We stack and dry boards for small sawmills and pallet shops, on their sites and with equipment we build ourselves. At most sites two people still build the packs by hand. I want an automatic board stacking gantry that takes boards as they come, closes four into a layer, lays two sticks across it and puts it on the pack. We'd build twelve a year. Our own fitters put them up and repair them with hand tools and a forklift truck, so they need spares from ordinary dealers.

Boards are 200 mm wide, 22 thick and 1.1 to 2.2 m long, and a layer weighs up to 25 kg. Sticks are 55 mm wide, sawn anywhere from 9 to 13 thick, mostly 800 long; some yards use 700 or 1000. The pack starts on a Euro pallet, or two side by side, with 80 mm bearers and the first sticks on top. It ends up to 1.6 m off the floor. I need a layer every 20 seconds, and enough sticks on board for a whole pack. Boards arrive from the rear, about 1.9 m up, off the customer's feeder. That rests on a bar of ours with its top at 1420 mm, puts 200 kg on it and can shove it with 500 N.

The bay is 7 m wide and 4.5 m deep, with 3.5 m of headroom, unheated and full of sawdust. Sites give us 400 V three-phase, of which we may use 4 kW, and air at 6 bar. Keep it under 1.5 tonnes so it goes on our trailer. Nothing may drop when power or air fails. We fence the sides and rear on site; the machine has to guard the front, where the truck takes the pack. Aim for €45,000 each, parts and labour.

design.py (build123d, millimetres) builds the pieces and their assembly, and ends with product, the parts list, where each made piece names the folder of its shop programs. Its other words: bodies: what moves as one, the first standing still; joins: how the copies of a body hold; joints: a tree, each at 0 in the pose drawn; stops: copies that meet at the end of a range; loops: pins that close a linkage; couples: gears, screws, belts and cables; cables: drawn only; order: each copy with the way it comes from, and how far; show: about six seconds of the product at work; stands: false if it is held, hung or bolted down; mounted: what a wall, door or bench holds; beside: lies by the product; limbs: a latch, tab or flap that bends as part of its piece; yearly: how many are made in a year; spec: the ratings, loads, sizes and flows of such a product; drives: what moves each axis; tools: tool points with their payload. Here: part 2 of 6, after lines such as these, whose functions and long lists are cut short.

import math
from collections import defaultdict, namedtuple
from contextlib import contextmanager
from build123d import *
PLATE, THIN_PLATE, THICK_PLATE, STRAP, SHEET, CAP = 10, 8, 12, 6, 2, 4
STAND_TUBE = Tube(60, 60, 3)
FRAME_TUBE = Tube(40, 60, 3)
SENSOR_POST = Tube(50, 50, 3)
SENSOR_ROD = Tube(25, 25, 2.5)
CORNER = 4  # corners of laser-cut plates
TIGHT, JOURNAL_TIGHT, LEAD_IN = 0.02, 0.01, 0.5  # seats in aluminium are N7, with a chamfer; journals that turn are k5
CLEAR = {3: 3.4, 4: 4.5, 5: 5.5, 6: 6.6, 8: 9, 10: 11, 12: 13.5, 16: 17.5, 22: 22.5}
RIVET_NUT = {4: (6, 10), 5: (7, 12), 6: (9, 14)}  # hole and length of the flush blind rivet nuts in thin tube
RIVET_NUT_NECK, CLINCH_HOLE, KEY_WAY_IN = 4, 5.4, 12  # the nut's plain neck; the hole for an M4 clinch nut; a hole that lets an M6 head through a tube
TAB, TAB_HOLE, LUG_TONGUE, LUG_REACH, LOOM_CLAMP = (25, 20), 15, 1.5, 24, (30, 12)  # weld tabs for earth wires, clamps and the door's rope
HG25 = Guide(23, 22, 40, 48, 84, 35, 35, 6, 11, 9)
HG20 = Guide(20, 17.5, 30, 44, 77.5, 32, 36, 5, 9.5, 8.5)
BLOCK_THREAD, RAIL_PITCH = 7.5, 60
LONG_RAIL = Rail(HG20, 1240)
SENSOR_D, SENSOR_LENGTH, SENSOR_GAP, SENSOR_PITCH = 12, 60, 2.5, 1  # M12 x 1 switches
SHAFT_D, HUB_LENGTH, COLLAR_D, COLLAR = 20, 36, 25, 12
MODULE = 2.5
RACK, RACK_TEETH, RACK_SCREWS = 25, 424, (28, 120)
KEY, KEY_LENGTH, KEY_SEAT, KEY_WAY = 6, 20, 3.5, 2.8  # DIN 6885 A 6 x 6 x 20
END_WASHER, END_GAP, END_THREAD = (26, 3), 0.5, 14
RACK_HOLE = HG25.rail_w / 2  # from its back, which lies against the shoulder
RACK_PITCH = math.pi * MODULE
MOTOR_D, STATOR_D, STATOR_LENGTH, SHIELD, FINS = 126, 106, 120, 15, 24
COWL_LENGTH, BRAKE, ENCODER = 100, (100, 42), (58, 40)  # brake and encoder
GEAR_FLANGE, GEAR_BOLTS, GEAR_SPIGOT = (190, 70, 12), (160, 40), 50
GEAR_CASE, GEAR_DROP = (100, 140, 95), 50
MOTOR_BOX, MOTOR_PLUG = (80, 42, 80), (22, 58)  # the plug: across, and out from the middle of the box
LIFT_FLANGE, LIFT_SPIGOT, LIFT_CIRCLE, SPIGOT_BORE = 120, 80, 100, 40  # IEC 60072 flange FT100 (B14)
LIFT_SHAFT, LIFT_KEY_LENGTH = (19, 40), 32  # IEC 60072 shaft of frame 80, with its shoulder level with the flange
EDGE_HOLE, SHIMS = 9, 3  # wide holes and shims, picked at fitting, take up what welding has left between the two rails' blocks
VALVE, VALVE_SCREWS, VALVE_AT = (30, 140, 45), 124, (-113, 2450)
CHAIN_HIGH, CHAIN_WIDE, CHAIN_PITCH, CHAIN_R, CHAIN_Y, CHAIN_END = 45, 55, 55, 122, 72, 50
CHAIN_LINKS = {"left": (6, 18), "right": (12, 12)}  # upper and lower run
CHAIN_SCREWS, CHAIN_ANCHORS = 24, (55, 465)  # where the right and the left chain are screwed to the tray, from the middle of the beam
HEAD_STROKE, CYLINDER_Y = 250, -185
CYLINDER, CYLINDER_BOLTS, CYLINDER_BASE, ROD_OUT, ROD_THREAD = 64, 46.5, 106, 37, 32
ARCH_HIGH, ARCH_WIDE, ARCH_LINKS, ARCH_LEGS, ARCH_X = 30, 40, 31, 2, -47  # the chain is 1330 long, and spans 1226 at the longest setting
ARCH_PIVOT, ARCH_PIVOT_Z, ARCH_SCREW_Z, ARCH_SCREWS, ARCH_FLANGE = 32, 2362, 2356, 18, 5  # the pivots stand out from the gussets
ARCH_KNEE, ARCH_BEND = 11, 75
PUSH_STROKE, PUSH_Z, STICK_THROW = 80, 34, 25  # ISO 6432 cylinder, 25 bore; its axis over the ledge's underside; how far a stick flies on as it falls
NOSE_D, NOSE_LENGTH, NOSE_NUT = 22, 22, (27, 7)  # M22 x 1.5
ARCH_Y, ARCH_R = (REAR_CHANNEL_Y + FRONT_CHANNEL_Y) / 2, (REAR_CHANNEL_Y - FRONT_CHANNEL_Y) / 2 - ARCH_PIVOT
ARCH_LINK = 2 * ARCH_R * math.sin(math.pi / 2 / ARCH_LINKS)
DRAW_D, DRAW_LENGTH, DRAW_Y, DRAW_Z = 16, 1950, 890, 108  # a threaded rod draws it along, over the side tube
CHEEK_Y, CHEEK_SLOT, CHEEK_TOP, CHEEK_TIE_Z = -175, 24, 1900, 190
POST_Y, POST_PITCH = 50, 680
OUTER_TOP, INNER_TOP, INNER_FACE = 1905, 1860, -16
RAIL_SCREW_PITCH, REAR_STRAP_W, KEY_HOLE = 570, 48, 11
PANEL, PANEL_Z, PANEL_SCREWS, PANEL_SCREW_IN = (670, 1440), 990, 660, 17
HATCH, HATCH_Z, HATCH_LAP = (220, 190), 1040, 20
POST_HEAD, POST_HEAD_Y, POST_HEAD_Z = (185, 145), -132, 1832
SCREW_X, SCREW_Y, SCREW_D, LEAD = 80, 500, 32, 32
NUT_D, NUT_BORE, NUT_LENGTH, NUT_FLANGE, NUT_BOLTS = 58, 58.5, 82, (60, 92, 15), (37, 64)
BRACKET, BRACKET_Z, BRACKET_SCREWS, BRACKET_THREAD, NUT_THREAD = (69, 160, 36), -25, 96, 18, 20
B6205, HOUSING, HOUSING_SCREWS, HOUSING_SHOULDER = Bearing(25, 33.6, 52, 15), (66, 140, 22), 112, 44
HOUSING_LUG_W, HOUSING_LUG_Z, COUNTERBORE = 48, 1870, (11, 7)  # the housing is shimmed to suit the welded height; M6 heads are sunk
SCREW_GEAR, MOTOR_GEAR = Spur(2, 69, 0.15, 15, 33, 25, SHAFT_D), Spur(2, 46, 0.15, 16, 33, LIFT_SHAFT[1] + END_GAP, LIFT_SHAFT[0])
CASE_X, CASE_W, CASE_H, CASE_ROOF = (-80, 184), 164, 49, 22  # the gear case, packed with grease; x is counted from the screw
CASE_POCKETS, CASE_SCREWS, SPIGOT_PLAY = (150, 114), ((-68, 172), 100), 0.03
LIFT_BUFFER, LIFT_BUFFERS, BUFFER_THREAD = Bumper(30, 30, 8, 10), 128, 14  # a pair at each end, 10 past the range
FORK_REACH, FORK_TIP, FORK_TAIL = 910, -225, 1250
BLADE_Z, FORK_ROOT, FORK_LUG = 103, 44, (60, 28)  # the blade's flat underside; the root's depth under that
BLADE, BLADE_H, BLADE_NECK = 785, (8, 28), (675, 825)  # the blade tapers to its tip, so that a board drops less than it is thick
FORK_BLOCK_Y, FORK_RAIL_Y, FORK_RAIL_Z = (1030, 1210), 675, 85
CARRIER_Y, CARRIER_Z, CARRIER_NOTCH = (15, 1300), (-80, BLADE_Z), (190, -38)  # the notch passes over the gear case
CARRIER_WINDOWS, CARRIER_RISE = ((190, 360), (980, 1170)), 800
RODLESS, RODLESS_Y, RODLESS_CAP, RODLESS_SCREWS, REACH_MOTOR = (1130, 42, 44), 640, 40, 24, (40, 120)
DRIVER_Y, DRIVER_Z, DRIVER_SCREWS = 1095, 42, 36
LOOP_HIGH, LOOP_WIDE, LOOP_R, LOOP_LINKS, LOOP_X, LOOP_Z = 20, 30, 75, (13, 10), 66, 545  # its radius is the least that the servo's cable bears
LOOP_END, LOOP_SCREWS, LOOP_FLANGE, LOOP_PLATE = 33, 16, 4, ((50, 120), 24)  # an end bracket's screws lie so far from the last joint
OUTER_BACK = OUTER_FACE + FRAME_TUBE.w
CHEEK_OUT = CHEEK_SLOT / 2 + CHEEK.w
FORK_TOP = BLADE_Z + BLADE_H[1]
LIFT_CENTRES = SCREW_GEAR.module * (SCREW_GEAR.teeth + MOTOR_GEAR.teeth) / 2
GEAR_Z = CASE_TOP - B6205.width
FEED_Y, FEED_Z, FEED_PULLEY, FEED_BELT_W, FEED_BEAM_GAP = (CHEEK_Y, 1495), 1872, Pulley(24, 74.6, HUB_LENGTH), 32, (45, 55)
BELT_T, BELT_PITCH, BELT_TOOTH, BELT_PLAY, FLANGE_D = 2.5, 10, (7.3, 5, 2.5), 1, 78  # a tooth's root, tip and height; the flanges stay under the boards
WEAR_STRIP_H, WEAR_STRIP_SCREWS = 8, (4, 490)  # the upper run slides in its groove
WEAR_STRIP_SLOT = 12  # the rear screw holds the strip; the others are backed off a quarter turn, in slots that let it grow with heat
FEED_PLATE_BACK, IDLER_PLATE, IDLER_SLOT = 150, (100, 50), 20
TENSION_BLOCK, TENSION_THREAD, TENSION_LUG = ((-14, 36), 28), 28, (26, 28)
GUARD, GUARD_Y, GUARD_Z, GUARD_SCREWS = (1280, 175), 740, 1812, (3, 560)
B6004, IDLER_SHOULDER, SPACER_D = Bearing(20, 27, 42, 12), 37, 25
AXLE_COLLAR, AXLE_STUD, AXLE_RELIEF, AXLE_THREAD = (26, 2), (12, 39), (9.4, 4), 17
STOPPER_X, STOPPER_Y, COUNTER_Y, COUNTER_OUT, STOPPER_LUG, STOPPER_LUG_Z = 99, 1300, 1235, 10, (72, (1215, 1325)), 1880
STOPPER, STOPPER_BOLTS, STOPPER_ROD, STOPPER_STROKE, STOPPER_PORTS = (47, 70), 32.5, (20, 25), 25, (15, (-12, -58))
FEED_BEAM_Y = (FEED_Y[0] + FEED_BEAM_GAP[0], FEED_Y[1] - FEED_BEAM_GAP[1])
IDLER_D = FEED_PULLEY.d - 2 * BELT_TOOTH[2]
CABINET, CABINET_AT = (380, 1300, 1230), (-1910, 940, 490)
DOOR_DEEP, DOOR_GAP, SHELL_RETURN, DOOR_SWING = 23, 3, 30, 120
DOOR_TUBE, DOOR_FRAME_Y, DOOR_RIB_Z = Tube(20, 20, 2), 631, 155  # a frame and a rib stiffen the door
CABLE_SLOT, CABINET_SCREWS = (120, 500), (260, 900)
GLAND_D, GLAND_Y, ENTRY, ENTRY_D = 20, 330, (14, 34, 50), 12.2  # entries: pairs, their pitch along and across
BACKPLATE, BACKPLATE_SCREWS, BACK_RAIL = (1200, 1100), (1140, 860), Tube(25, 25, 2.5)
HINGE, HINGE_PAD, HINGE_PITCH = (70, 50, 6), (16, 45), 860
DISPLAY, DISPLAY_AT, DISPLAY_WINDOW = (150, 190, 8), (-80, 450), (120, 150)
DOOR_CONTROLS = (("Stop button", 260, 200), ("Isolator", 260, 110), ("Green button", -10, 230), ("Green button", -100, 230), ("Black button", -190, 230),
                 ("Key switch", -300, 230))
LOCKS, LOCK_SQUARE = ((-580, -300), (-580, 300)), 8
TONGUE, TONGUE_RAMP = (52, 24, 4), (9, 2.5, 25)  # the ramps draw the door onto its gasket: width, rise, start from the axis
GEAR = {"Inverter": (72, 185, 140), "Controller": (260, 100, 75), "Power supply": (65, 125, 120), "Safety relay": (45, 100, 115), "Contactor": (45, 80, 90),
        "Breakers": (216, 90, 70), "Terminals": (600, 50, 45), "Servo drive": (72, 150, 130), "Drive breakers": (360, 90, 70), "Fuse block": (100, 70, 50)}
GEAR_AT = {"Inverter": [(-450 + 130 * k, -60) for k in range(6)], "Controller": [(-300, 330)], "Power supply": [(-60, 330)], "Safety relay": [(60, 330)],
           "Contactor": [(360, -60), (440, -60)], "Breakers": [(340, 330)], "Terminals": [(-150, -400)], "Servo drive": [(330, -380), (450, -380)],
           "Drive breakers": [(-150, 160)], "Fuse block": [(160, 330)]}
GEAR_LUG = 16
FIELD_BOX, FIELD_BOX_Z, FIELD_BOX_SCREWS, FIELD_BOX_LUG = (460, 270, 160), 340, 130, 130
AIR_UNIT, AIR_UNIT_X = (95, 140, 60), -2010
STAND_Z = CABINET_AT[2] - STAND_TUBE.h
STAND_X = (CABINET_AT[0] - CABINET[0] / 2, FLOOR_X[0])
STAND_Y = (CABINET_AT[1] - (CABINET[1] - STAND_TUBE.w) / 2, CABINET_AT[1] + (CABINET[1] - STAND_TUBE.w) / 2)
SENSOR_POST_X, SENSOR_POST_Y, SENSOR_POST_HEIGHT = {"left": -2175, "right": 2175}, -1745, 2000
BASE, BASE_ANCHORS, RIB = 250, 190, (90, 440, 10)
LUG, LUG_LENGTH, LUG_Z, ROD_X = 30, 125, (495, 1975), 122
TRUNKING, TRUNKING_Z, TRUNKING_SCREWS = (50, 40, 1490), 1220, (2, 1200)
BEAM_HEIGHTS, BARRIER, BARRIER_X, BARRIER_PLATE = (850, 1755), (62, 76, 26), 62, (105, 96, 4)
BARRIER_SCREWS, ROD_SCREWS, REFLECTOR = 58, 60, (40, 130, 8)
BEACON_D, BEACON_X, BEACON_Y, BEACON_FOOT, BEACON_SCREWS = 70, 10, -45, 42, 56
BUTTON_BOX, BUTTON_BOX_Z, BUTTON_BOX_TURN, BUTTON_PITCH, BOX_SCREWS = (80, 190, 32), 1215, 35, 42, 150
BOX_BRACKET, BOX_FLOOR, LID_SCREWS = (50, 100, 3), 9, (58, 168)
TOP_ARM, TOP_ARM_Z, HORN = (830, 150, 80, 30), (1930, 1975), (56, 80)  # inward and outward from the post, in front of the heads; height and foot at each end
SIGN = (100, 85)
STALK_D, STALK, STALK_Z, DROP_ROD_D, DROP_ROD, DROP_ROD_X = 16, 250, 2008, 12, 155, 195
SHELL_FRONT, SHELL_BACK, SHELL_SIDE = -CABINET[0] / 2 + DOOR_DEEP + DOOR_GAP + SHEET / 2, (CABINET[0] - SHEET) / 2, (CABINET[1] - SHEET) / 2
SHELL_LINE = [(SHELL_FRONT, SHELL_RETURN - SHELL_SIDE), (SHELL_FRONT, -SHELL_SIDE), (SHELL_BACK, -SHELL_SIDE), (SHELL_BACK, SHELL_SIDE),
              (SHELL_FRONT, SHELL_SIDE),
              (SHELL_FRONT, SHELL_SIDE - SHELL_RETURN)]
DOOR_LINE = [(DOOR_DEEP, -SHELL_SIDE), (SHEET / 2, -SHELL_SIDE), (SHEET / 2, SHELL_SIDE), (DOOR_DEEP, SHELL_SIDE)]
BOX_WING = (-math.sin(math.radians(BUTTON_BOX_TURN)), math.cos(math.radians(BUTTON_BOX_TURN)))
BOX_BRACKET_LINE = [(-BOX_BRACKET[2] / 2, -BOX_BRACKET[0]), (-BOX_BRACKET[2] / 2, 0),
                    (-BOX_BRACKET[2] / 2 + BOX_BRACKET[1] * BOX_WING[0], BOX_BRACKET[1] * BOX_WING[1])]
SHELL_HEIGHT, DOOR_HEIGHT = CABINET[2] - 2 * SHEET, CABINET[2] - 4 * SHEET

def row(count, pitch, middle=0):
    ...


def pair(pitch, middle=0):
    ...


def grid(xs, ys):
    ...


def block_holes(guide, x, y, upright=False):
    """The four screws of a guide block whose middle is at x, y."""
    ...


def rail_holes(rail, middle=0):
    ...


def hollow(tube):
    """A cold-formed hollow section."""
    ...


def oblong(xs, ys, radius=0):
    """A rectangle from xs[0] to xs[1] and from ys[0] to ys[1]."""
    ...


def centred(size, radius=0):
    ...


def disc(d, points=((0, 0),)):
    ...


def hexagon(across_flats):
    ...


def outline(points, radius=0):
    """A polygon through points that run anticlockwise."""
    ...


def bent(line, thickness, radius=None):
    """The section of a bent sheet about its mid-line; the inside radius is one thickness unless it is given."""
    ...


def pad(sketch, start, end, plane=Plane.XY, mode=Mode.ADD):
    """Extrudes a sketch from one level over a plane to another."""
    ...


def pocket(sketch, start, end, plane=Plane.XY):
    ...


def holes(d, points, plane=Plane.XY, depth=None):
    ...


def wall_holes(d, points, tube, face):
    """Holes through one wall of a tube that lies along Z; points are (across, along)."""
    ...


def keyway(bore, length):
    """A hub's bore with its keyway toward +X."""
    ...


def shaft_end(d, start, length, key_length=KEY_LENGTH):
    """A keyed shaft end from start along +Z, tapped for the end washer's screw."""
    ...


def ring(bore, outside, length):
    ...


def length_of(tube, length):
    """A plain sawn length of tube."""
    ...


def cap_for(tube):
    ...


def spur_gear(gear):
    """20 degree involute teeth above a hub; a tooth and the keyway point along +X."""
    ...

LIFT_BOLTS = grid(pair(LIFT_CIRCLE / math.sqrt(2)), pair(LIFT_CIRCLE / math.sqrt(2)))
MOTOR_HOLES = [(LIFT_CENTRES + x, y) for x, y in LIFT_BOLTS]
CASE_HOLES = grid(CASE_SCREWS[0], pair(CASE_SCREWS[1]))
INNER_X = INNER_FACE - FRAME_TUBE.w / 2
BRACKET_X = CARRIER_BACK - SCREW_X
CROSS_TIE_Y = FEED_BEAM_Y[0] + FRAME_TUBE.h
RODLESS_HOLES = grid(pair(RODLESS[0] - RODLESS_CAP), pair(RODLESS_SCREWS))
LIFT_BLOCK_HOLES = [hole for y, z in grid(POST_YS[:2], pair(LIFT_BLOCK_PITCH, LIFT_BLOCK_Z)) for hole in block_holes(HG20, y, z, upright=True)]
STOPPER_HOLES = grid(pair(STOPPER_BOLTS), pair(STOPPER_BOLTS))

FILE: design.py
def make_post_head():
    with BuildPart() as plate:
        extrude(centred(POST_HEAD, CORNER), THIN_PLATE)
        holes(KEY_HOLE, grid([CHEEK_Y - POST_HEAD_Y, CROSS_TIE_Y - POST_HEAD_Y], [FEED_Z - POST_HEAD_Z]))
    return plate.part


def make_cross_tie():
    return length_of(FRAME_TUBE, OUTER_BACK - CHEEK_OUT - THIN_PLATE)


def make_rear_strap():
    with BuildPart() as strap:
        extrude(oblong((INNER_FACE - FRAME_TUBE.w, OUTER_BACK), pair(REAR_STRAP_W)), STRAP)
        holes(6, [(INNER_X, 0)])
    return strap.part


def make_housing_lug():
    with BuildPart() as lug:
        extrude(oblong((-HOUSING[0] / 2, OUTER_BACK - SCREW_X), pair(HOUSING_LUG_W)), PLATE)
        holes(6, [(0, 0)])
    return lug.part


def make_stopper_lug():
    edge, ys = STOPPER_LUG
    with BuildPart() as lug:
        extrude(oblong((edge, OUTER_BACK), ys), PLATE)
        holes(CLEAR[22], [(STOPPER_X, STOPPER_Y)])
        holes(CLEAR[6], [(STOPPER_X + x, STOPPER_Y + y) for x, y in STOPPER_HOLES])
        holes(SENSOR_D, [(STOPPER_X, COUNTER_Y)])
    return lug.part


def make_feed_beam():
    length = FEED_BEAM_Y[1] - FEED_BEAM_Y[0]
    with BuildPart() as beam:
        extrude(hollow(FRAME_TUBE), length)
        holes(RIVET_NUT[5][0], grid([0], row(*GUARD_SCREWS, FEED_BEAM_Y[1] - GUARD_Y)), Plane.YZ)  # through both walls, so that it serves either hand
        wall_holes(RIVET_NUT[4][0], grid([0], row(*WEAR_STRIP_SCREWS, length / 2)), FRAME_TUBE, "+y")
    return beam.part


def make_feed_motor_plate():
    with BuildPart() as plate:
        extrude(oblong((-GEAR_FLANGE[0] / 2, FEED_PLATE_BACK), pair(GEAR_FLANGE[1]), CORNER), PLATE)
        holes(GEAR_SPIGOT + 0.3, [(0, 0)])
        holes(8, grid(pair(GEAR_BOLTS[0]), pair(GEAR_BOLTS[1])))
    return plate.part


def make_idler_plate():
    """The axle goes forward in the slot to take the belt over the flanges, and is drawn back by a screw to tension it."""
    with BuildPart() as plate:
        extrude(oblong((-IDLER_PLATE[0], IDLER_PLATE[1]), pair(FRAME_TUBE.h), CORNER), PLATE)
        with BuildSketch():
            SlotCenterToCenter(IDLER_SLOT, CLEAR[AXLE_STUD[0]])
        extrude(amount=PLATE, mode=Mode.SUBTRACT)
    return plate.part


def make_tension_block():
    span, height = TENSION_BLOCK
    with BuildPart() as block:
        extrude(oblong(span, pair(height), SHEET), PLATE)
        holes(CLEAR[AXLE_STUD[0]], [(0, 0)])
        pocket(disc(6, [(0, PLATE / 2)]), span[1] - TENSION_THREAD, span[1], Plane.YZ)
    return block.part


def make_tension_lug():
    with BuildPart() as lug:
        extrude(oblong((0, TENSION_LUG[0]), pair(TENSION_LUG[1])), THIN_PLATE)
        holes(CLEAR[6], [(1.5 * PLATE, 0)])
    return lug.part


def make_idler():
    """The tips of the belt's teeth run on it, between two flanges."""
    with BuildPart() as idler:
        extrude(disc(FLANGE_D), FEED_PULLEY.width)
        holes(IDLER_SHOULDER, [(0, 0)])
        pocket(disc(B6004.outside - TIGHT), 0, B6004.width)
        pocket(disc(B6004.outside - TIGHT), FEED_PULLEY.width - B6004.width, FEED_PULLEY.width)
        ends = idler.edges().filter_by(GeomType.CIRCLE).group_by(Axis.Z)
        chamfer(ends[0] + ends[-1], LEAD_IN)
        with BuildSketch(Plane.XY.offset(FEED_PULLEY.width / 2)):
            Circle(FLANGE_D / 2)
            Circle(IDLER_D / 2, mode=Mode.SUBTRACT)
        extrude(amount=(FEED_BELT_W + BELT_PLAY) / 2, both=True, mode=Mode.SUBTRACT)
    return idler.part


def make_idler_axle():
    """M12 stud, collar, and a journal for two 6004 bearings."""
    journal = AXLE_COLLAR[1] + FEED_PULLEY.width - END_GAP
    with BuildPart() as axle:
        pad(disc(AXLE_STUD[0]), -AXLE_STUD[1], -AXLE_RELIEF[1])
        pad(disc(AXLE_RELIEF[0]), -AXLE_RELIEF[1], 0)
        pad(disc(AXLE_COLLAR[0]), 0, AXLE_COLLAR[1])
        pad(disc(B6004.bore), AXLE_COLLAR[1], journal)
        ends = axle.edges().filter_by(GeomType.CIRCLE).group_by(Axis.Z)
        chamfer(ends[0] + ends[-1], 1)
        pocket(disc(6), journal - AXLE_THREAD, journal)
    return axle.part


def make_idler_spacer():
    return ring(B6004.bore + 1, SPACER_D, FEED_PULLEY.width - 2 * B6004.width)


def make_belt_guard():
    with BuildPart() as guard:
        extrude(centred(GUARD, CORNER), SHEET)
        holes(CLEAR[5], grid(row(*GUARD_SCREWS), [FEED_Z - GUARD_Z]))
    return guard.part


def make_tower_panel():
    with BuildPart() as panel:
        extrude(centred(PANEL, CORNER), SHEET)
        holes(CLEAR[5], grid(pair(POST_PITCH - 2 * PANEL_SCREW_IN), row(3, PANEL_SCREWS)))
        pocket(oblong(pair(HATCH[0] - 2 * HATCH_LAP), pair(HATCH[1] - 2 * HATCH_LAP, HATCH_Z - PANEL_Z), 2 * CORNER), 0, SHEET)
        holes(CLINCH_HOLE, grid([0], pair(HATCH[1] - HATCH_LAP, HATCH_Z - PANEL_Z)))
    return panel.part


def make_hatch():
    """Covers the window through which nut and blocks are greased."""
    with BuildPart() as hatch:
        extrude(centred(HATCH, CORNER), SHEET)
        holes(CLEAR[4], grid([0], pair(HATCH[1] - HATCH_LAP)))
    return hatch.part


def make_bearing_housing():
    """Seat for a 6205 bearing, 52 N7."""
    with BuildPart() as housing:
        extrude(centred(HOUSING), HOUSING[2])
        holes(HOUSING_SHOULDER, [(0, 0)])
        pocket(disc(B6205.outside - TIGHT), HOUSING[2] - B6205.width, HOUSING[2])
        chamfer(housing.edges().filter_by(GeomType.CIRCLE).group_by(Axis.Z)[-1], LEAD_IN)
        holes(CLEAR[6], grid([0], pair(HOUSING_SCREWS)))
        pocket(disc(COUNTERBORE[0], grid([0], pair(HOUSING_SCREWS))), 0, COUNTERBORE[1])
    return housing.part


def make_gear_case():
    """Seats for the screw's 6205 bearing, 52 N7, and for the motor's FT100 spigot, 80 H7; the sole shuts it from below."""
    axes, roof = [(0, 0), (LIFT_CENTRES, 0)], CASE_H - CASE_ROOF
    with BuildPart() as case:
        extrude(oblong(CASE_X, pair(CASE_W)), CASE_H)
        holes(HOUSING_SHOULDER, axes[:1])
        pocket(disc(B6205.outside - TIGHT), CASE_H - B6205.width, CASE_H)
        holes(LIFT_SPIGOT + SPIGOT_PLAY, axes[1:])
        chamfer(case.edges().filter_by(GeomType.CIRCLE).group_by(Axis.Z)[-1], LEAD_IN)
        for d, axis in zip(CASE_POCKETS, axes):
            pocket(disc(d, [axis]), 0, roof)
        holes(CLEAR[6], MOTOR_HOLES)
        pocket(disc(COUNTERBORE[0], MOTOR_HOLES), roof, roof + COUNTERBORE[1])
        holes(CLEAR[8], CASE_HOLES)
        pocket(disc(LIFT_BUFFER.thread, grid([0], pair(LIFT_BUFFERS))), CASE_H - BUFFER_THREAD, CASE_H)
    return case.part


def make_screw_gear():
    return spur_gear(SCREW_GEAR)


def make_motor_gear():
    return spur_gear(MOTOR_GEAR)


def make_nut_bracket():
    with BuildPart() as bracket:
        extrude(oblong((BRACKET_X, BRACKET_X + BRACKET[0]), pair(BRACKET[1])), BRACKET[2])
        holes(NUT_BORE, [(0, 0)])
        chamfer(bracket.edges().filter_by(GeomType.CIRCLE).group_by(Axis.Z)[0], LEAD_IN)
        pocket(disc(8, grid(pair(NUT_BOLTS[0]), pair(NUT_BOLTS[1]))), 0, NUT_THREAD)
        holes(LIFT_BUFFER.thread, grid([0], pair(LIFT_BUFFERS)), Plane.XY.offset(BRACKET[2]), BUFFER_THREAD)
        holes(8, grid(pair(BRACKET_SCREWS), [BRACKET[2] / 2]), Plane.YZ.offset(BRACKET_X), BRACKET_THREAD)
    return bracket.part


def make_fork_carrier():
    (front, back), (low, high), notch = CARRIER_Y, CARRIER_Z, pair(CARRIER_NOTCH[0], SCREW_Y)
    with BuildPart() as carrier:
        extrude(outline([(front, low), (notch[0], low), (notch[0], CARRIER_NOTCH[1]), (notch[1], CARRIER_NOTCH[1]), (notch[1], low), (CARRIER_RISE, low),
                         (back, -RODLESS[1]), (back, high), (front, high)], CORNER), THIN_PLATE)
        for window in CARRIER_WINDOWS:
            pocket(oblong(window, (-RODLESS[1] / 2, FORK_RAIL_Z - HG20.block_w / 2), 2 * PLATE), 0, THIN_PLATE)
        holes(CLEAR[5], LIFT_BLOCK_HOLES)
        holes(HG20.screw, grid(rail_holes(LONG_RAIL, FORK_RAIL_Y), [FORK_RAIL_Z]))
        holes(5, [(RODLESS_Y + y, z) for y, z in RODLESS_HOLES])
        holes(CLEAR[8], grid(pair(BRACKET_SCREWS, SCREW_Y), [BRACKET_Z + BRACKET[2] / 2]))
    return carrier.part


def make_fork():
    root, lug = BLADE_Z - FORK_ROOT, pair(FORK_LUG[0], DRIVER_Y)
    with BuildPart() as fork:
        extrude(outline([(FORK_TIP, BLADE_Z), (BLADE_NECK[0], BLADE_Z), (BLADE_NECK[1], root), (lug[0], root), (lug[0], FORK_LUG[1]), (lug[1], FORK_LUG[1]),
                         (lug[1], root), (FORK_TAIL, root), (FORK_TAIL, FORK_TOP), (FORK_TIP + BLADE, FORK_TOP), (FORK_TIP, BLADE_Z + BLADE_H[0])],
                        STRAP / 2), THICK_PLATE)
        holes(CLEAR[5], [hole for y in FORK_BLOCK_Y for hole in block_holes(HG20, y, FORK_RAIL_Z)])
        holes(CLEAR[5], grid(pair(DRIVER_SCREWS, DRIVER_Y), [DRIVER_Z]))
    return fork.part


# ---------------------------------------------------------------- cabinet

HINGE_ZS = pair(HINGE_PITCH)
HINGE_DOOR_X, HINGE_SHELL_X = DOOR_DEEP - PLATE, HINGE[0] - PLATE  # from the door's face
KNUCKLE_X, LOCK_DEEP = DOOR_DEEP + 2 * DOOR_GAP, DOOR_DEEP + DOOR_GAP + SHEET
DOOR_HOLES = [*((y, z) for _, y, z in DOOR_CONTROLS), *LOCKS]
ENTRIES = [(x, y) for y in row(*ENTRY[:2]) for x in pair(ENTRY[2])]
DOOR_FRAME_Z = (DOOR_HEIGHT - DOOR_TUBE.h) / 2
DISPLAY_HOLES = grid([0], pair(DISPLAY[1] - 2 * PLATE))


def gear_holes(name):
    return grid([0], pair(GEAR[name][1] + GEAR_LUG))


def make_stand_leg():
    with BuildPart() as leg:
        extrude(hollow(STAND_TUBE), STAND_Z - PLATE)
        wall_holes(RIVET_NUT[6][0], grid([0], pair(FIELD_BOX_SCREWS, FIELD_BOX_Z - PLATE)), STAND_TUBE, "-y")
    return leg.part


def make_stand_arm():
    with BuildPart() as arm:
        extrude(hollow(STAND_TUBE), STAND_X[1] - STAND_X[0] - 2 * CAP)
        wall_holes(RIVET_NUT[6][0], grid([0], pair(AIR_UNIT[0] - 2 * PLATE, AIR_UNIT_X - STAND_X[0] - CAP)), STAND_TUBE, "-y")
    return arm.part


def make_stand_rail():
    length = STAND_Y[1] - STAND_Y[0] - STAND_TUBE.w
    with BuildPart() as rail:
        extrude(hollow(STAND_TUBE), length)
        wall_holes(RIVET_NUT[6][0], grid([0], pair(CABINET_SCREWS[1], length / 2)), STAND_TUBE, "+y")
    return rail.part


def make_stand_cap():
    return cap_for(STAND_TUBE)


def make_cabinet_shell():
    with BuildPart() as shell:
        pad(bent(SHELL_LINE, SHEET), *pair(SHELL_HEIGHT))
        pocket(disc(CLEAR[5], [(HINGE_SHELL_X - CABINET[0] / 2, z) for hinge in HINGE_ZS for z in pair(HINGE[1] / 2, hinge)]), -CABINET[1], 0, Plane.XZ)
    return shell.part


def make_cabinet_roof():
    with BuildPart() as roof:
        extrude(centred(CABINET, 2 * SHEET), SHEET)
    return roof.part


def make_cabinet_floor():
    with BuildPart() as floor:
        extrude(centred(CABINET, 2 * SHEET), SHEET)
        pocket(centred(CABLE_SLOT, 2 * PLATE), 0, SHEET)
        holes(GLAND_D + 0.5, [(0, GLAND_Y)])
        holes(CLEAR[6], grid(pair(CABINET_SCREWS[0]), pair(CABINET_SCREWS[1])))
    return floor.part


def make_cabinet_sill():
    """With the shell's two returns, the sills make a rim all round for the gasket."""
    with BuildPart() as sill:
        extrude(centred((2 * (SHELL_SIDE - SHELL_RETURN), SHELL_RETURN)), SHEET)
    return sill.part


def make_cabinet_door():
    with BuildPart() as door:
        pad(bent(DOOR_LINE, SHEET), *pair(DOOR_HEIGHT))
        holes(CLEAR[NOSE_D], DOOR_HOLES, Plane.YZ)
        pocket(oblong(pair(DISPLAY_WINDOW[0], DISPLAY_AT[0]), pair(DISPLAY_WINDOW[1], DISPLAY_AT[1]), CORNER), 0, SHEET, Plane.YZ)
        holes(CLINCH_HOLE, [(DISPLAY_AT[0] + y, DISPLAY_AT[1] + z) for y, z in DISPLAY_HOLES], Plane.YZ)
        pocket(disc(CLEAR[5], [(HINGE_DOOR_X, z) for hinge in HINGE_ZS for z in pair(HINGE[1] / 2, hinge)]), -CABINET[1], 0, Plane.XZ)
    return door.part


def make_door_stile():
    return length_of(DOOR_TUBE, DOOR_HEIGHT)


def make_door_rail():
    return length_of(DOOR_TUBE, 2 * DOOR_FRAME_Y - DOOR_TUBE.w)


def make_hinge_pad():
    with BuildPart() as plate:
        extrude(centred(HINGE_PAD, SHEET), STRAP)
        holes(5, grid([0], pair(HINGE[1] / 2)))
    return plate.part


def make_backplate():
    with BuildPart() as plate:
        extrude(centred(BACKPLATE, CORNER), SHEET)
        holes(CLEAR[6], grid(pair(BACKPLATE_SCREWS[0]), pair(BACKPLATE_SCREWS[1])))
        holes(CLINCH_HOLE, [(y + u, z + v) for name, places in GEAR_AT.items() for y, z in places for u, v in gear_holes(name)])
    return plate.part


def make_backplate_rail():
    with BuildPart() as rail:
        pad(hollow(BACK_RAIL), *pair(BACKPLATE[1]))
        wall_holes(RIVET_NUT[6][0], grid([0], pair(BACKPLATE_SCREWS[1])), BACK_RAIL, "-x")
    return rail.part


# ---------------------------------------------------------------- sensor posts

ROD_LENGTH = LUG_Z[1] - LUG_Z[0] - LUG
ROD_FOOT = LUG_Z[0] + LUG / 2
BARRIER_HOLES = grid([BARRIER_X], pair(BARRIER_SCREWS))
HORN_X, HORN_Z = TOP_ARM[0] - HORN[0] / 2, TOP_ARM_Z[0] + TOP_ARM[2] - 2 * PLATE
BOX_ON_WING = BOX_BRACKET[1] - BUTTON_BOX[0] / 2 - CORNER


def make_sensor_base():
    with BuildPart() as base:
        extrude(centred((BASE, BASE), 2 * CORNER), PLATE)
        holes(CLEAR[12], grid(pair(BASE_ANCHORS), pair(BASE_ANCHORS)))
    return base.part


def make_sensor_post():
    with BuildPart() as post:
        extrude(hollow(SENSOR_POST), SENSOR_POST_HEIGHT - PLATE - CAP)
        wall_holes(RIVET_NUT[5][0], grid([0], row(*TRUNKING_SCREWS, TRUNKING_Z - PLATE)), SENSOR_POST, "-y")
    return post.part


def make_base_rib():
    width, height, tip = RIB
    with BuildPart() as rib:
        extrude(outline([(0, 0), (width, 0), (width, tip), (tip, height), (0, height)]), STRAP)
    return rib.part


def make_rod_holder():
    with BuildPart() as holder:
        extrude(centred((LUG, LUG)), LUG_LENGTH)
    return holder.part


def make_sensor_rod():
    stations = grid([0], [z for beam in BEAM_HEIGHTS for z in pair(ROD_SCREWS, beam - ROD_FOOT)])
    with BuildPart() as rod:
        extrude(hollow(SENSOR_ROD), ROD_LENGTH)
        wall_holes(RIVET_NUT[4][0], stations, SENSOR_ROD, "-y")
    return rod.part


def make_sensor_cap():
    return cap_for(SENSOR_POST)


def make_beacon_plate():
    with BuildPart() as plate:
        extrude(oblong(pair(BEACON_D), (BEACON_Y - BEACON_D / 2, SENSOR_POST.h / 2), 2 * CORNER), CAP)
        holes(CLEAR[4], grid(pair(BEACON_SCREWS), [BEACON_Y]))
        holes(2 * THIN_PLATE, [(0, BEACON_Y)])
    return plate.part


def make_barrier_plate():
    width, height, thickness = BARRIER_PLATE
    with BuildPart() as plate:
        extrude(oblong((-SENSOR_ROD.w / 2, width - SENSOR_ROD.w / 2), pair(height), CORNER), thickness)
        holes(CLEAR[4], grid([0], pair(ROD_SCREWS)))
        holes(4, BARRIER_HOLES)
    return plate.part


def make_box_bracket():
    middle = Vector(*BOX_BRACKET_LINE[1]) + Vector(*BOX_WING) * BOX_ON_WING
    with BuildPart() as bracket:
        pad(bent(BOX_BRACKET_LINE, BOX_BRACKET[2]), *pair(BUTTON_BOX[1]))
        holes(CLEAR[4], grid([0], pair(BOX_SCREWS)), Plane(middle, BOX_WING, (BOX_WING[1], -BOX_WING[0])), PLATE)
    return bracket.part


def make_top_arm():
    (inward, outward, high, low), (inner_foot, outer_foot) = TOP_ARM, TOP_ARM_Z
    with BuildPart() as arm:
        extrude(outline([(-outward, outer_foot), (inward, inner_foot), (inward, inner_foot + high), (-outward, outer_foot + low)], CORNER), THIN_PLATE)
        holes(CLEAR[5], grid(pair(HORN[0] / 2, HORN_X), [HORN_Z]))
    return arm.part


def make_sign_plate():
    with BuildPart() as sign:
        extrude(centred(SIGN, CORNER), BARRIER_PLATE[2])
    return sign.part


def make_stalk():
    with BuildPart() as stalk:
        extrude(disc(STALK_D), STALK)
    return stalk.part


def make_drop_rod():
    with BuildPart() as rod:
        extrude(disc(DROP_ROD_D), DROP_ROD)
    return rod.part


# ---------------------------------------------------------------- standard parts

CAP_HEAD = {4: (7, 3), 5: (8.5, 4), 6: (10, 5), 8: (13, 6), 10: (16, 8)}  # ISO 4762: head, key
BUTTON_HEAD = {4: (7.6, 2.2, 2.5), 5: (9.5, 2.75, 3), 6: (10.5, 3.3, 4), 8: (14, 4.4, 5)}  # ISO 7380: head, height, key
SUNK_HEAD, SUNK_BELOW = {4: (8.96, 2.48, 2.5)}, 0.5  # ISO 10642: head, height, key; it lies so far below the face
WASHER = {12: (13, 24, 2.5), 16: (17, 30, 3)}  # ISO 7089
THICK_WASHER, WIDE_WASHER, LOCK_WASHER = (6.4, 17, 3), (8.4, 24, 2), (6.4, 11, 0.7)  # DIN 7349, ISO 7093, and DIN 6798 pressed flat
LOCK_NUT_M12 = (18, 14.4)  # ISO 7040
NUT_M12, DRAW_NUT, THIN_NUT_M10, THIN_NUT_M16, SWITCH_NUT, GLAND_NUT = (18, 10.8), (24, 14.8), (16, 5), (24, 8), (17, 4), (24, 5)


def make_cap_screw(d, length):
    head, key = CAP_HEAD[d]
    with BuildPart() as screw:
        pad(disc(d), -length, 0)
        pad(disc(head), 0, d)
        pocket(hexagon(key), 0.45 * d, d)
    return screw.part


def make_button_screw(d, length):
    head, height, key = BUTTON_HEAD[d]
    with BuildPart() as screw:
        pad(disc(d), -length, 0)
        Cone(head / 2, 0.65 * key, height, align=(Align.CENTER, Align.CENTER, Align.MIN))
        pocket(hexagon(key), 0.4 * height, height)
    return screw.part


def make_sunk_screw(d, length):
    head, height, key = SUNK_HEAD[d]
    with BuildPart() as screw:
        Cone(d / 2, head / 2, height, align=(Align.CENTER, Align.CENTER, Align.MAX))
        pad(disc(d), -length, -height)
        pocket(hexagon(key), -0.7 * height, 0)
    return screw.part


def make_draw_rod():
    with BuildPart() as rod:
        pad(disc(DRAW_D), -DRAW_LENGTH, 0)
    return rod.part


def make_bolt(d, length):
    with BuildPart() as bolt:
        pad(disc(d), -length, 0)
        extrude(hexagon(1.5 * d), 7.5)
    return bolt.part


def make_nut(d, across_flats, height):
    with BuildPart() as nut:
        extrude(hexagon(across_flats), height)
        holes(d, [(0, 0)])
    return nut.part


def make_washer(d):
    return ring(*WASHER[d])


def make_shim_pack():
    return ring(*THICK_WASHER[:2], SHIMS)


def make_rivet_nut(d):
    """The bulge that setting raises behind the wall is left off"""
    outside, length = RIVET_NUT[d]
    with BuildPart() as nut:
        pad(disc(outside), -length, 0)
        holes(d, [(0, 0)])
        pocket(disc(d + 0.4), -RIVET_NUT_NECK, 0)
    return nut.part


def make_clinch_nut():
    with BuildPart() as nut:
        extrude(disc(7.9), 2)
        pad(disc(CLINCH_HOLE), -0.9, 0)
        holes(4, [(0, 0)])
    return nut.part


def make_cable_lug():
    with BuildPart() as lug:
        extrude(disc(12), LUG_TONGUE)
        extrude(oblong((0, LUG_REACH), pair(6)), LUG_TONGUE)
        pad(disc(7, [(0, 3.5)]), LUG_REACH / 2, LUG_REACH, Plane.YZ)
        holes(6.4, [(0, 0)])
    return lug.part


def make_loom_clamp():
    bore, width = LOOM_CLAMP
    with BuildPart() as clamp:
        extrude(oblong((-8, bore / 2), pair(16), 3), LUG_TONGUE)
        extrude(disc(bore + 4, [(bore, 0)]), width)
        holes(bore, [(bore, 0)])
        holes(6.4, [(0, 0)])
    return clamp.part


def make_floor_anchor():
    """What stands above the floor of a wedge anchor, with its washer and nut."""
    seat = PLATE + WASHER[12][2]
    with BuildPart() as anchor:
        extrude(disc(12), seat + 2 * NUT_M12[1])
        pad(disc(WASHER[12][1]), PLATE, seat)
        pad(hexagon(NUT_M12[0]), seat, seat + NUT_M12[1])
    return anchor.part


def make_key(length):
    with BuildPart() as key:
        extrude(centred((length, KEY), KEY / 2 - 0.1), KEY)
    return key.part


def make_inner_ring(bearing):
    return ring(bearing.bore, bearing.race, bearing.width)


def make_outer_ring(bearing):
    return ring(bearing.race + 0.4, bearing.outside, bearing.width)


def make_buffer(size):
    with BuildPart() as buffer:
        extrude(disc(size.d), size.h)
        fillet(buffer.edges().group_by(Axis.Z)[-1], size.d / 10)
        pad(disc(size.thread), -size.stud, 0)
    return buffer.part


def make_star_knob():
    with BuildPart() as knob:
        extrude(disc(8), 28)
        pad(disc(14), 28, 38)
        with BuildSketch(Plane.XY.offset(38)):
            Circle(16)
            with PolarLocations(19, 6):
                Circle(6, mode=Mode.SUBTRACT)
        extrude(amount=12)
    return knob.part


# ---------------------------------------------------------------- guides and drives


def rail_section(guide, play=0):
    w, h = guide.rail_w / 2 + play, guide.rail_h + play
    side = [(w, 0), (w, 0.3 * h), (w - 2.5, 0.45 * h), (w - 2.5, 0.6 * h), (w, 0.75 * h), (w, h)]
    return outline(side + [(-y, z) for y, z in reversed(side)])


def make_rail(rail):
    guide, places = rail.guide, grid(rail_holes(rail), [0])
    with BuildPart() as part:
        pad(rail_section(guide), *pair(rail.length), Plane.YZ)
        holes(CLEAR[guide.screw], places)
        pocket(disc(guide.sink_d, places), guide.rail_h - guide.sink, guide.rail_h)
    return part.part


def make_block(guide):
    wiper = 10
    with BuildPart() as block:
        pad(centred((guide.block_l - 2 * wiper, guide.block_w)), 5, guide.height)
        pad(centred((guide.block_l, guide.block_w - 2)), 5, guide.height - 1)
        pocket(rail_section(guide, 0.05), *pair(guide.block_l), Plane.YZ)
        pocket(disc(guide.screw, block_holes(guide, 0, 0)), guide.height - BLOCK_THREAD, guide.height)
    return block.part


def make_rack():
    """Teeth point to -Y from the pitch line, and a gap lies at the origin. It is sold in shorter lengths that butt together"""
    slope, back = math.tan(math.radians(20)), RACK - MODULE
    tooth = [(RACK_PITCH / 4 - 1.25 * MODULE * slope, 1.25 * MODULE), (RACK_PITCH / 4 + MODULE * slope, -MODULE)]
    tooth += [(RACK_PITCH - x, y) for x, y in reversed(tooth)]
    edge = [(k * RACK_PITCH + x, y) for k in range(-RACK_TEETH // 2, RACK_TEETH // 2) for x, y in tooth]
    places = grid(row(*RACK_SCREWS), [back - RACK_HOLE])
    with BuildPart() as rack:
        extrude(outline(edge + [(edge[-1][0], back), (edge[0][0], back)]), RACK)
        holes(CLEAR[6], places)
        pocket(disc(HG25.sink_d, places), 0, RACK - HG25.rail_h + HG25.sink)
    return rack.part

def stator(front, drop):
    """A finned motor frame that runs back from front along -Z."""
    middle, back = (0, -drop), front - SHIELD - STATOR_LENGTH
    pad(disc(LIFT_FLANGE, [middle]), front - SHIELD, front)
    with BuildSketch() as ribs:
        with Locations(middle):
            Circle(STATOR_D / 2)
            with PolarLocations((MOTOR_D + STATOR_D) / 4 - 2, FINS):
                Rectangle((MOTOR_D - STATOR_D) / 2 + 2, 3)
    pad(ribs.sketch, back + 4, front - SHIELD)
    pad(disc(MOTOR_D, [middle]), back, back + 4)
    box = front - SHIELD - STATOR_LENGTH / 2
    pad(oblong(pair(MOTOR_BOX[0]), pair(MOTOR_BOX[2], box), 6), drop + STATOR_D / 2 - 16, drop + STATOR_D / 2 + MOTOR_BOX[1], Plane.XZ)
    pad(disc(MOTOR_PLUG[0], [(-drop - (STATOR_D + MOTOR_BOX[1]) / 2, box)]), *pair(2 * MOTOR_PLUG[1]), Plane.YZ)


def make_gearmotor():
    """Flange face at the origin, output along +Z; the motor lies below the output."""
    width, height, length = GEAR_CASE
    with BuildPart() as motor:
        pad(centred(GEAR_FLANGE, 8), -GEAR_FLANGE[2], 0)
        holes(CLEAR[8], grid(pair(GEAR_BOLTS[0]), pair(GEAR_BOLTS[1])))
        extrude(disc(GEAR_SPIGOT), 3)
        pad(oblong(pair(width), (GEAR_FLANGE[1] / 2 - height, GEAR_FLANGE[1] / 2), 30), -length, -GEAR_FLANGE[2])
        stator(-length, GEAR_DROP)
        pocket(disc(COLLAR_D + 0.1), -length / 2, 3)
    return motor.part


def make_gearmotor_shaft():
    with BuildPart() as shaft:
        pad(disc(COLLAR_D), -GEAR_CASE[2] / 2 + 0.1, COLLAR)
        shaft_end(SHAFT_D, COLLAR, HUB_LENGTH)
    return shaft.part


def make_lift_motor():
    with BuildPart() as motor:
        stator(0, 0)
        extrude(disc(LIFT_SPIGOT), 3)
        pocket(disc(SPIGOT_BORE), -1, 3)
        pocket(disc(6, LIFT_BOLTS), -THICK_PLATE, 0)
        pocket(disc(COLLAR_D + 0.1), -STATOR_LENGTH, 3)
    return motor.part


def make_lift_motor_shaft():
    with BuildPart() as shaft:
        pad(disc(COLLAR_D), -STATOR_LENGTH + 0.1, 0)
        shaft_end(MOTOR_GEAR.bore, 0, MOTOR_GEAR.length, LIFT_KEY_LENGTH)
    return shaft.part


def make_brake():
    with BuildPart() as brake:
        extrude(disc(BRAKE[0]), BRAKE[1])
        chamfer(brake.edges().group_by(Axis.Z)[-1], 3)
    return brake.part


def make_encoder():
    with BuildPart() as encoder:
        extrude(disc(ENCODER[0]), ENCODER[1])
        fillet(encoder.edges().group_by(Axis.Z)[-1], 3)
    return encoder.part


def make_cowl():
    with BuildPart() as cowl:
        extrude(disc(MOTOR_D), COWL_LENGTH)
        fillet(cowl.edges().group_by(Axis.Z)[-1], 14)
        offset(amount=-1.5, openings=cowl.faces().sort_by(Axis.Z)[0])
        with BuildSketch(Plane.XY.offset(COWL_LENGTH)):
            with PolarLocations(32, 12):
                Rectangle(24, 6)
        extrude(amount=-3, mode=Mode.SUBTRACT)
        holes(PLATE, [(0, BRAKE[1] + ENCODER[1] / 2)], Plane.YZ)
    return cowl.part


def make_feed_pulley():
    teeth, d, width = FEED_PULLEY
    flange = (width - FEED_BELT_W - BELT_PLAY) / 2
    with BuildPart() as pulley:
        with BuildSketch():
            Circle(d / 2)
            with PolarLocations(d / 2, teeth):
                Circle(0.3 * math.pi * d / teeth, mode=Mode.SUBTRACT)
        extrude(amount=width)
        pad(disc(FLANGE_D), 0, flange)
        pad(disc(FLANGE_D), width - flange, width)
        keyway(SHAFT_D, width)
    return pulley.part


def make_feed_belt():
    """Runs along X from the pulley to the idler; the teeth that lie in the pulley are left off"""
    centres, land, (root, tip, height) = FEED_Y[1] - FEED_Y[0], FEED_PULLEY.d / 2, BELT_TOOTH
    tooth = outline([(land - height, -tip / 2), (land + 1, -root / 2), (land + 1, root / 2), (land - height, tip / 2)])
    runs = [Location((x, 0), turn) for x in range(2 * BELT_PITCH, centres + 1, BELT_PITCH) for turn in (-90, 90)]
    wrap = [Location((centres, 0), 360 * k / FEED_PULLEY.teeth - 90) for k in range(1, FEED_PULLEY.teeth // 2)]
    with BuildPart() as belt:
        with BuildSketch():
            with Locations((centres / 2, 0)):
                SlotCenterToCenter(centres, 2 * (land + BELT_T))
                SlotCenterToCenter(centres, 2 * land, mode=Mode.SUBTRACT)
            with Locations(*runs, *wrap):
                add(tooth)
        extrude(amount=FEED_BELT_W / 2, both=True)
    return belt.part


WEAR_STRIP_FLOOR = IDLER_D / 2 - FRAME_TUBE.h / 2


def make_wear_strip():
    """Its floor is level with the idler's rim."""
    length, mouth = FEED_BEAM_Y[1] - FEED_BEAM_Y[0], SUNK_HEAD[4][0] + 2 * SUNK_BELOW
    *sliding, fixed = grid(row(*WEAR_STRIP_SCREWS), [0])
    with BuildPart() as strip:
        extrude(centred((length, FRAME_TUBE.w)), WEAR_STRIP_H)
        pocket(centred((length, FEED_BELT_W + BELT_PLAY)), WEAR_STRIP_FLOOR, WEAR_STRIP_H)
        with BuildSketch():
            with Locations(*sliding):
                SlotCenterToCenter(WEAR_STRIP_SLOT, CLEAR[4])
        extrude(amount=WEAR_STRIP_FLOOR, mode=Mode.SUBTRACT)
        chamfer(strip.edges(Select.LAST).group_by(Axis.Z)[-1], (mouth - CLEAR[4]) / 2)
        with Locations((*fixed, WEAR_STRIP_FLOOR)):
            CounterSinkHole(CLEAR[4] / 2, mouth / 2, counter_sink_angle=90)
    return strip.part


SCREW_TOP = HOUSING_LUG_Z + PLATE + SHIMS


def make_ball_screw():
    """Stands along -Z from its gear; ends machined for two 6205 bearings, of which the gear's hub clamps the lower."""
    top = GEAR_Z - SCREW_TOP
    with BuildPart() as screw:
        pad(disc(B6205.bore + JOURNAL_TIGHT), top - B6205.width, -END_GAP)
        ends = screw.edges().filter_by(GeomType.CIRCLE).group_by(Axis.Z)
        chamfer(ends[0] + ends[-1], 1)
        pad(disc(SCREW_D), top, -B6205.width)
        pad(disc(SCREW_GEAR.bore), -END_GAP, 0)
        shaft_end(SCREW_GEAR.bore, 0, SCREW_GEAR.length)
    return screw.part


def make_ball_nut():
    with BuildPart() as nut:
        with BuildSketch():
            Circle(NUT_FLANGE[1] / 2)
            Rectangle(*NUT_FLANGE[:2], mode=Mode.INTERSECT)
        extrude(amount=NUT_FLANGE[2])
        extrude(disc(NUT_D), NUT_LENGTH)
        holes(SCREW_D + 0.1, [(0, 0)])
        pocket(disc(CLEAR[8], grid(pair(NUT_BOLTS[0]), pair(NUT_BOLTS[1]))), 0, NUT_FLANGE[2])
    return nut.part


# ---------------------------------------------------------------- air

CYLINDER_LENGTH = CYLINDER_BASE + HEAD_STROKE
CYLINDER_CAP, CYLINDER_PORT, THROTTLE = 36, 50, (8, 20)  # a throttle's screw: across, and out from the port
PUSH_BODY, PUSH_PORTS, PUSH_PORT_UP, PUSH_ROD_OUT = 70 + PUSH_STROKE, (-12, -58 - PUSH_STROKE), 28, 50


def make_lift_cylinder():
    """Hangs along -Z from its rear cap; a check valve with a meter-out throttle sits on each port."""
    with BuildPart() as cylinder:
        pad(centred((CYLINDER - 4, CYLINDER - 4), 14), -CYLINDER_LENGTH, 0)
        for top in (0, CYLINDER_CAP - CYLINDER_LENGTH):
            pad(centred((CYLINDER, CYLINDER), 6), top - CYLINDER_CAP, top)
            pad(disc(18, [(0, top - CYLINDER_CAP / 2)]), 0, CYLINDER_PORT, Plane.XZ)
            pad(disc(THROTTLE[0], [(PLATE - CYLINDER_PORT, top - CYLINDER_CAP / 2)]), 0, THROTTLE[1], Plane.YZ)
        pad(disc(40), -CYLINDER_LENGTH - 26, -CYLINDER_LENGTH)
        pocket(disc(50.1), CYLINDER_CAP - CYLINDER_LENGTH, -CYLINDER_CAP)
        pocket(disc(20.1), -CYLINDER_LENGTH - 26, -CYLINDER_CAP)
        pocket(disc(8, grid(pair(CYLINDER_BOLTS), pair(CYLINDER_BOLTS))), -16, 0)
    return cylinder.part


def make_lift_rod():
    shoulder = -CYLINDER_LENGTH - ROD_OUT
    with BuildPart() as rod:
        pad(disc(50), CYLINDER_CAP - CYLINDER_BASE, -CYLINDER_CAP)
        pad(disc(20), shoulder, -CYLINDER_CAP)
        pad(disc(16), shoulder - ROD_THREAD, shoulder)
    return rod.part


def make_push_cylinder():
    """Nose shoulder at the origin, rod along +Z; the ports, each with a meter-out throttle, are toward +Y."""
    with BuildPart() as cylinder:
        pad(disc(28), -PUSH_BODY, 0)
        pad(disc(NOSE_D), -PUSH_BODY - 15, NOSE_LENGTH)
        pad(disc(10, grid([0], PUSH_PORTS)), -PUSH_PORT_UP, 0, Plane.XZ)
        for port in PUSH_PORTS:
            pad(disc(THROTTLE[0], [(0, PUSH_PORT_UP - STRAP)]), port - THROTTLE[1], port)
        pocket(disc(25.1), 25 - PUSH_BODY, -25)
        pocket(disc(10.1), -25, NOSE_LENGTH)
    return cylinder.part


def make_push_rod():
    with BuildPart() as rod:
        pad(disc(25), 25 - PUSH_BODY, -25 - PUSH_STROKE)
        pad(disc(10), 25 - PUSH_BODY, PUSH_ROD_OUT)
    return rod.part


def make_stopper_cylinder():
    """Hangs along -Z from its face; the ports are toward -Y."""
    (side, length), (across, levels) = STOPPER, STOPPER_PORTS
    with BuildPart() as cylinder:
        pad(centred((side, side), 4), -length, 0)
        pad(disc(PLATE, grid([across], levels)), 0, side / 2 + PLATE, Plane.XZ)
        pocket(disc(32.1), PLATE - length, -2 * PLATE)
        pocket(disc(STOPPER_ROD[0] + 0.1), -2 * PLATE, 0)
        pocket(disc(6, STOPPER_HOLES), -16, 0)
    return cylinder.part


def make_stopper_rod():
    foot = PLATE - STOPPER[1]
    with BuildPart() as rod:
        pad(disc(STOPPER_ROD[0]), foot, STOPPER_ROD[1])
        chamfer(rod.edges().group_by(Axis.Z)[-1], 1)
        pad(disc(32), foot, -2 * PLATE - STOPPER_STROKE)
    return rod.part


def make_rodless_cylinder():
    """Lies along X on its two end caps; the slot for the driver is toward +Y. The ball screw inside is left off"""
    length, wide, high = RODLESS
    with BuildPart() as cylinder:
        pad(centred((length - RODLESS_CAP, wide - 2)), 5, high - 2)
        for x in pair(length - RODLESS_CAP):
            pad(oblong(pair(RODLESS_CAP, x), pair(wide), 3), 0, high)
        pocket(disc(25.1, [(0, high / 2)]), *pair(length - 2 * RODLESS_CAP), Plane.YZ)
        pocket(oblong(pair(length - 2 * RODLESS_CAP), (0, wide)), *pair(6.1, high / 2))
        holes(CLEAR[5], RODLESS_HOLES)
    return cylinder.part


def make_rodless_driver():
    length, wide, high = RODLESS
    with BuildPart() as driver:
        pad(disc(25, [(0, high / 2)]), *pair(length - 2 * RODLESS_CAP - FORK_REACH), Plane.YZ)
        pad(oblong(pair(100), (0, wide / 2)), *pair(6, high / 2))
        pad(oblong(pair(120), (wide / 2 - 0.9, FORK_LUG[1] - 1)), 8, high - 6)
        pad(oblong(pair(FORK_LUG[0]), (FORK_LUG[1] - 1, DRIVER_Z + PLATE)), HG20.height - THICK_PLATE, HG20.height)
        pocket(disc(5, grid(pair(DRIVER_SCREWS), [DRIVER_Z])), HG20.height - PLATE, HG20.height)
    return driver.part


def make_reach_motor():
    """Coupling housing, servo motor and encoder, along +Z from the cylinder's rear cap."""
    side, length = REACH_MOTOR
    with BuildPart() as motor:
        extrude(centred((side - 2, side - 2), 6), length)
        pad(centred((side, side), 3), length / 4, length - 2 * PLATE)
    return motor.part


def make_valve_block():
    width, _, height = VALVE
    with BuildPart() as valve:
        extrude(centred(VALVE, 2), PLATE)
        for y in row(4, 26):
            pad(oblong(pair(width), pair(24, y), 2), PLATE, height)
        holes(CLEAR[4], grid([0], pair(VALVE_SCREWS)))
    return valve.part


def make_air_unit():
    """Filter, regulator and shut-off valve; hangs along -Z from its bracket."""
    width, height, depth = AIR_UNIT
    with BuildPart() as unit:
        pad(centred((width, depth - 2 * PLATE), 3), -STRAP, 0)
        holes(CLEAR[6], grid(pair(width - 2 * PLATE), [0]))
        pad(centred((width - 4 * PLATE, depth), 6), -height / 2, -STRAP)
        pad(disc(depth - 2 * THIN_PLATE), -height, -height / 2)
    return unit.part


# ---------------------------------------------------------------- energy chains

CHAIN_WALL, CHAIN_PLAY, ARCH_PIN = 3, 0.2, 8.4
ARCH_END_HOLES = grid(pair(ARCH_SCREWS), [ARCH_SCREW_Z - ARCH_PIVOT_Z])


def links(joints, high, wide, first=0):
    """Chain links from joint to joint: cheeks that lie outside (0) and inside (1) in turn, and two cross bars each."""
    spans = [(Vector(a), Vector(b)) for a, b in zip(joints, joints[1:])]
    middles = [Location((a + b) / 2, math.degrees(math.atan2((b - a).Y, (b - a).X))) for a, b in spans]
    pitch = (spans[len(spans) // 2][1] - spans[len(spans) // 2][0]).length
    for layer in (0, 1):
        face = wide / 2 - layer * CHAIN_WALL
        with BuildSketch() as cheeks:
            with Locations(*middles[(first + layer) % 2::2]):
                SlotCenterToCenter(pitch - 2 * layer, high - layer)
            with Locations(*joints):
                Circle(high / 7, mode=Mode.SUBTRACT)
        with BuildSketch() as bars:
            with Locations(*middles[(first + layer) % 2::2]):
                with Locations(*grid([0], pair(high - 2 * CHAIN_WALL - 1))):
                    Rectangle(pitch / 3, CHAIN_WALL)
        pad(cheeks.sketch, face - CHAIN_WALL, face)
        pad(cheeks.sketch, -face, CHAIN_WALL - face)
        pad(bars.sketch, 1 - face, face - 1)


def chain_joints(side):
    """From the carriage's end round the loop to the tray's end; the loop's centre is the origin."""
    upper, lower = CHAIN_LINKS[side]
    loop = [(-CHAIN_R * math.sin(k * math.pi / 7), CHAIN_R * math.cos(k * math.pi / 7)) for k in range(8)]
    return [(k * CHAIN_PITCH, CHAIN_R) for k in range(upper, 0, -1)] + loop + [(k * CHAIN_PITCH, -CHAIN_R) for k in range(1, lower + 1)]


def make_travel_chain(side):
    start, top = CHAIN_LINKS[side][0] * CHAIN_PITCH + THIN_PLATE, CHAIN_R + CHAIN_HIGH / 2
    end = start - THIN_PLATE + CHAIN_END + CHAIN_END / 2
    with BuildPart() as chain:
        links(chain_joints(side), CHAIN_HIGH, CHAIN_WIDE)
        pad(oblong((start, end), (top - CHAIN_HIGH + 2, top)), *pair(CHAIN_WIDE + 2))
        pocket(oblong((start, end), (top - CHAIN_HIGH + 2, top - THIN_PLATE)), *pair(CHAIN_WIDE - 4 * CHAIN_WALL))
        pocket(disc(6, grid([end - CHAIN_END / 2], pair(CHAIN_SCREWS))), -top, THIN_PLATE - top, Plane.XZ)
    return chain.part


def arch_joints():
    """The hose chain's joints about the middle of its arch, from a pivot on the rear gusset to one on the front gusset."""
    arch = [(ARCH_R * math.cos(k * math.pi / ARCH_LINKS), ARCH_R * math.sin(k * math.pi / ARCH_LINKS)) for k in range(ARCH_LINKS + 1)]
    legs = [-k * ARCH_LINK for k in range(1, ARCH_LEGS + 1)]
    return [*grid([ARCH_R], legs[::-1]), *arch, *grid([-ARCH_R], legs)]


def make_hose_chain():
    """The crown of the arch, which sinks as longer sticks are set; its pins snap into the legs' eyes."""
    joints = arch_joints()[ARCH_KNEE:-ARCH_KNEE]
    with BuildPart() as chain:
        links(joints, ARCH_HIGH, ARCH_WIDE - CHAIN_PLAY, first=1)
        for z in pair(ARCH_WIDE - CHAIN_PLAY - 3 * CHAIN_WALL):
            pad(disc(ARCH_HIGH / 3, [joints[0], joints[-1]]), *pair(CHAIN_WALL, z))
        for z in pair(ARCH_WIDE - CHAIN_PLAY - CHAIN_WALL):
            pad(disc(ARCH_PIN, [joints[0], joints[-1]]), *pair(CHAIN_WALL, z))
    return chain.part


def make_hose_chain_leg():
    with BuildPart() as chain:
        links(arch_joints()[:ARCH_KNEE + 1], ARCH_HIGH, ARCH_WIDE)
    return chain.part


def make_hose_chain_end():
    """A fork with two pins, which snap into the eyes of the chain's last link; it stands along +Z on a gusset."""
    inside = ARCH_WIDE + CHAIN_PLAY
    with BuildPart() as end:
        pad(oblong(pair(ARCH_HIGH), (0, ARCH_PIVOT)), *pair(inside + 2 * CHAIN_WALL), Plane.YZ)
        pad(disc(ARCH_HIGH, [(0, ARCH_PIVOT)]), *pair(inside + 2 * CHAIN_WALL), Plane.YZ)
        pocket(centred((inside, ARCH_HIGH)), ARCH_FLANGE, ARCH_PIVOT + ARCH_HIGH)
        for x in pair(inside - CHAIN_WALL):
            pad(disc(ARCH_PIN, [(0, ARCH_PIVOT)]), *pair(CHAIN_WALL, x), Plane.YZ)
        holes(CLEAR[5], ARCH_END_HOLES)
    return end.part


def make_carrier_chain_end():
    """Its flange is screwed down at the origin, and the chain leaves its cheeks toward +Y."""
    with BuildPart() as end:
        extrude(oblong(pair(LOOP_WIDE + 2), (-LOOP_PLATE[1] / 2, LOOP_END - CHAIN_WALL)), LOOP_FLANGE)
        for x in pair(LOOP_WIDE - 1):
            pad(oblong((LOOP_END - LOOP_HIGH, LOOP_END), (0, LOOP_HIGH)), *pair(CHAIN_WALL, x), Plane.YZ)
            pad(disc(LOOP_HIGH, [(LOOP_END, LOOP_HIGH / 2)]), *pair(CHAIN_WALL, x), Plane.YZ)
        holes(CLEAR[5], grid(pair(LOOP_SCREWS), [0]))
    return end.part


# ---------------------------------------------------------------- electrics

CONTROL_THREAD, CONTROL_BODY = 14, 40


def make_barrel_switch():
    """Sensing face at the origin, body along +Z."""
    with BuildPart() as switch:
        extrude(disc(SENSOR_D), SENSOR_LENGTH - PLATE)
        pad(disc(SENSOR_D - 3), SENSOR_LENGTH - PLATE, SENSOR_LENGTH)
    return switch.part


def control_body():
    """The bezel, M22 neck and contact block of a panel control."""
    extrude(disc(30), 8)
    pad(disc(NOSE_D), -CONTROL_THREAD, 0)
    pad(disc(NOSE_D - 2), -CONTROL_BODY, -CONTROL_THREAD)


def make_push_button():
    with BuildPart() as button:
        control_body()
        pad(disc(23), 8, 12)
    return button.part


def make_stop_button():
    with BuildPart() as button:
        control_body()
        pad(disc(22), 8, 24)
        pad(disc(40), 24, 38)
        fillet(button.edges().group_by(Axis.Z)[-1], 8)
    return button.part


def make_key_switch():
    with BuildPart() as switch:
        control_body()
        pad(disc(20), 8, 18)
        pad(centred((20, 2.5)), 18, 44)
    return switch.part


def make_isolator():
    with BuildPart() as isolator:
        control_body()
        pad(centred((64, 64), 6), 0, 9)
        pad(centred((14, 56), 5), 9, 32)
    return isolator.part


def make_door_lock():
    with BuildPart() as lock:
        extrude(disc(30), 8)
        pad(disc(NOSE_D), 1 - LOCK_DEEP, 0)
        holes(14.1, [(0, 0)])
        pocket(disc(18.1), 2, 8)
    return lock.part


def make_lock_spindle():
    end = END_GAP - LOCK_DEEP - TONGUE[2]
    with BuildPart() as spindle:
        pad(disc(14), -LOCK_DEEP, 2)
        pad(disc(18), 2, 7)
        pocket(centred((18, 2)), 4, 7)
        pad(centred((LOCK_SQUARE, LOCK_SQUARE)), end, -LOCK_DEEP)
        pocket(disc(5), end, end + PLATE)
    return spindle.part


def make_lock_tongue():
    (length, width, thickness), (ramp, rise, start) = TONGUE, TONGUE_RAMP
    with BuildPart() as tongue:
        extrude(oblong((-width / 2, length), pair(width), STRAP), thickness)
        pocket(centred((LOCK_SQUARE + 0.1, LOCK_SQUARE + 0.1)), 0, thickness)
        for side in (-1, 1):
            pocket(outline([(side * (width / 2 - ramp), 0), (side * width / 2, 0), (side * width / 2, rise)][::side]), start, length, Plane.YZ)
    return tongue.part
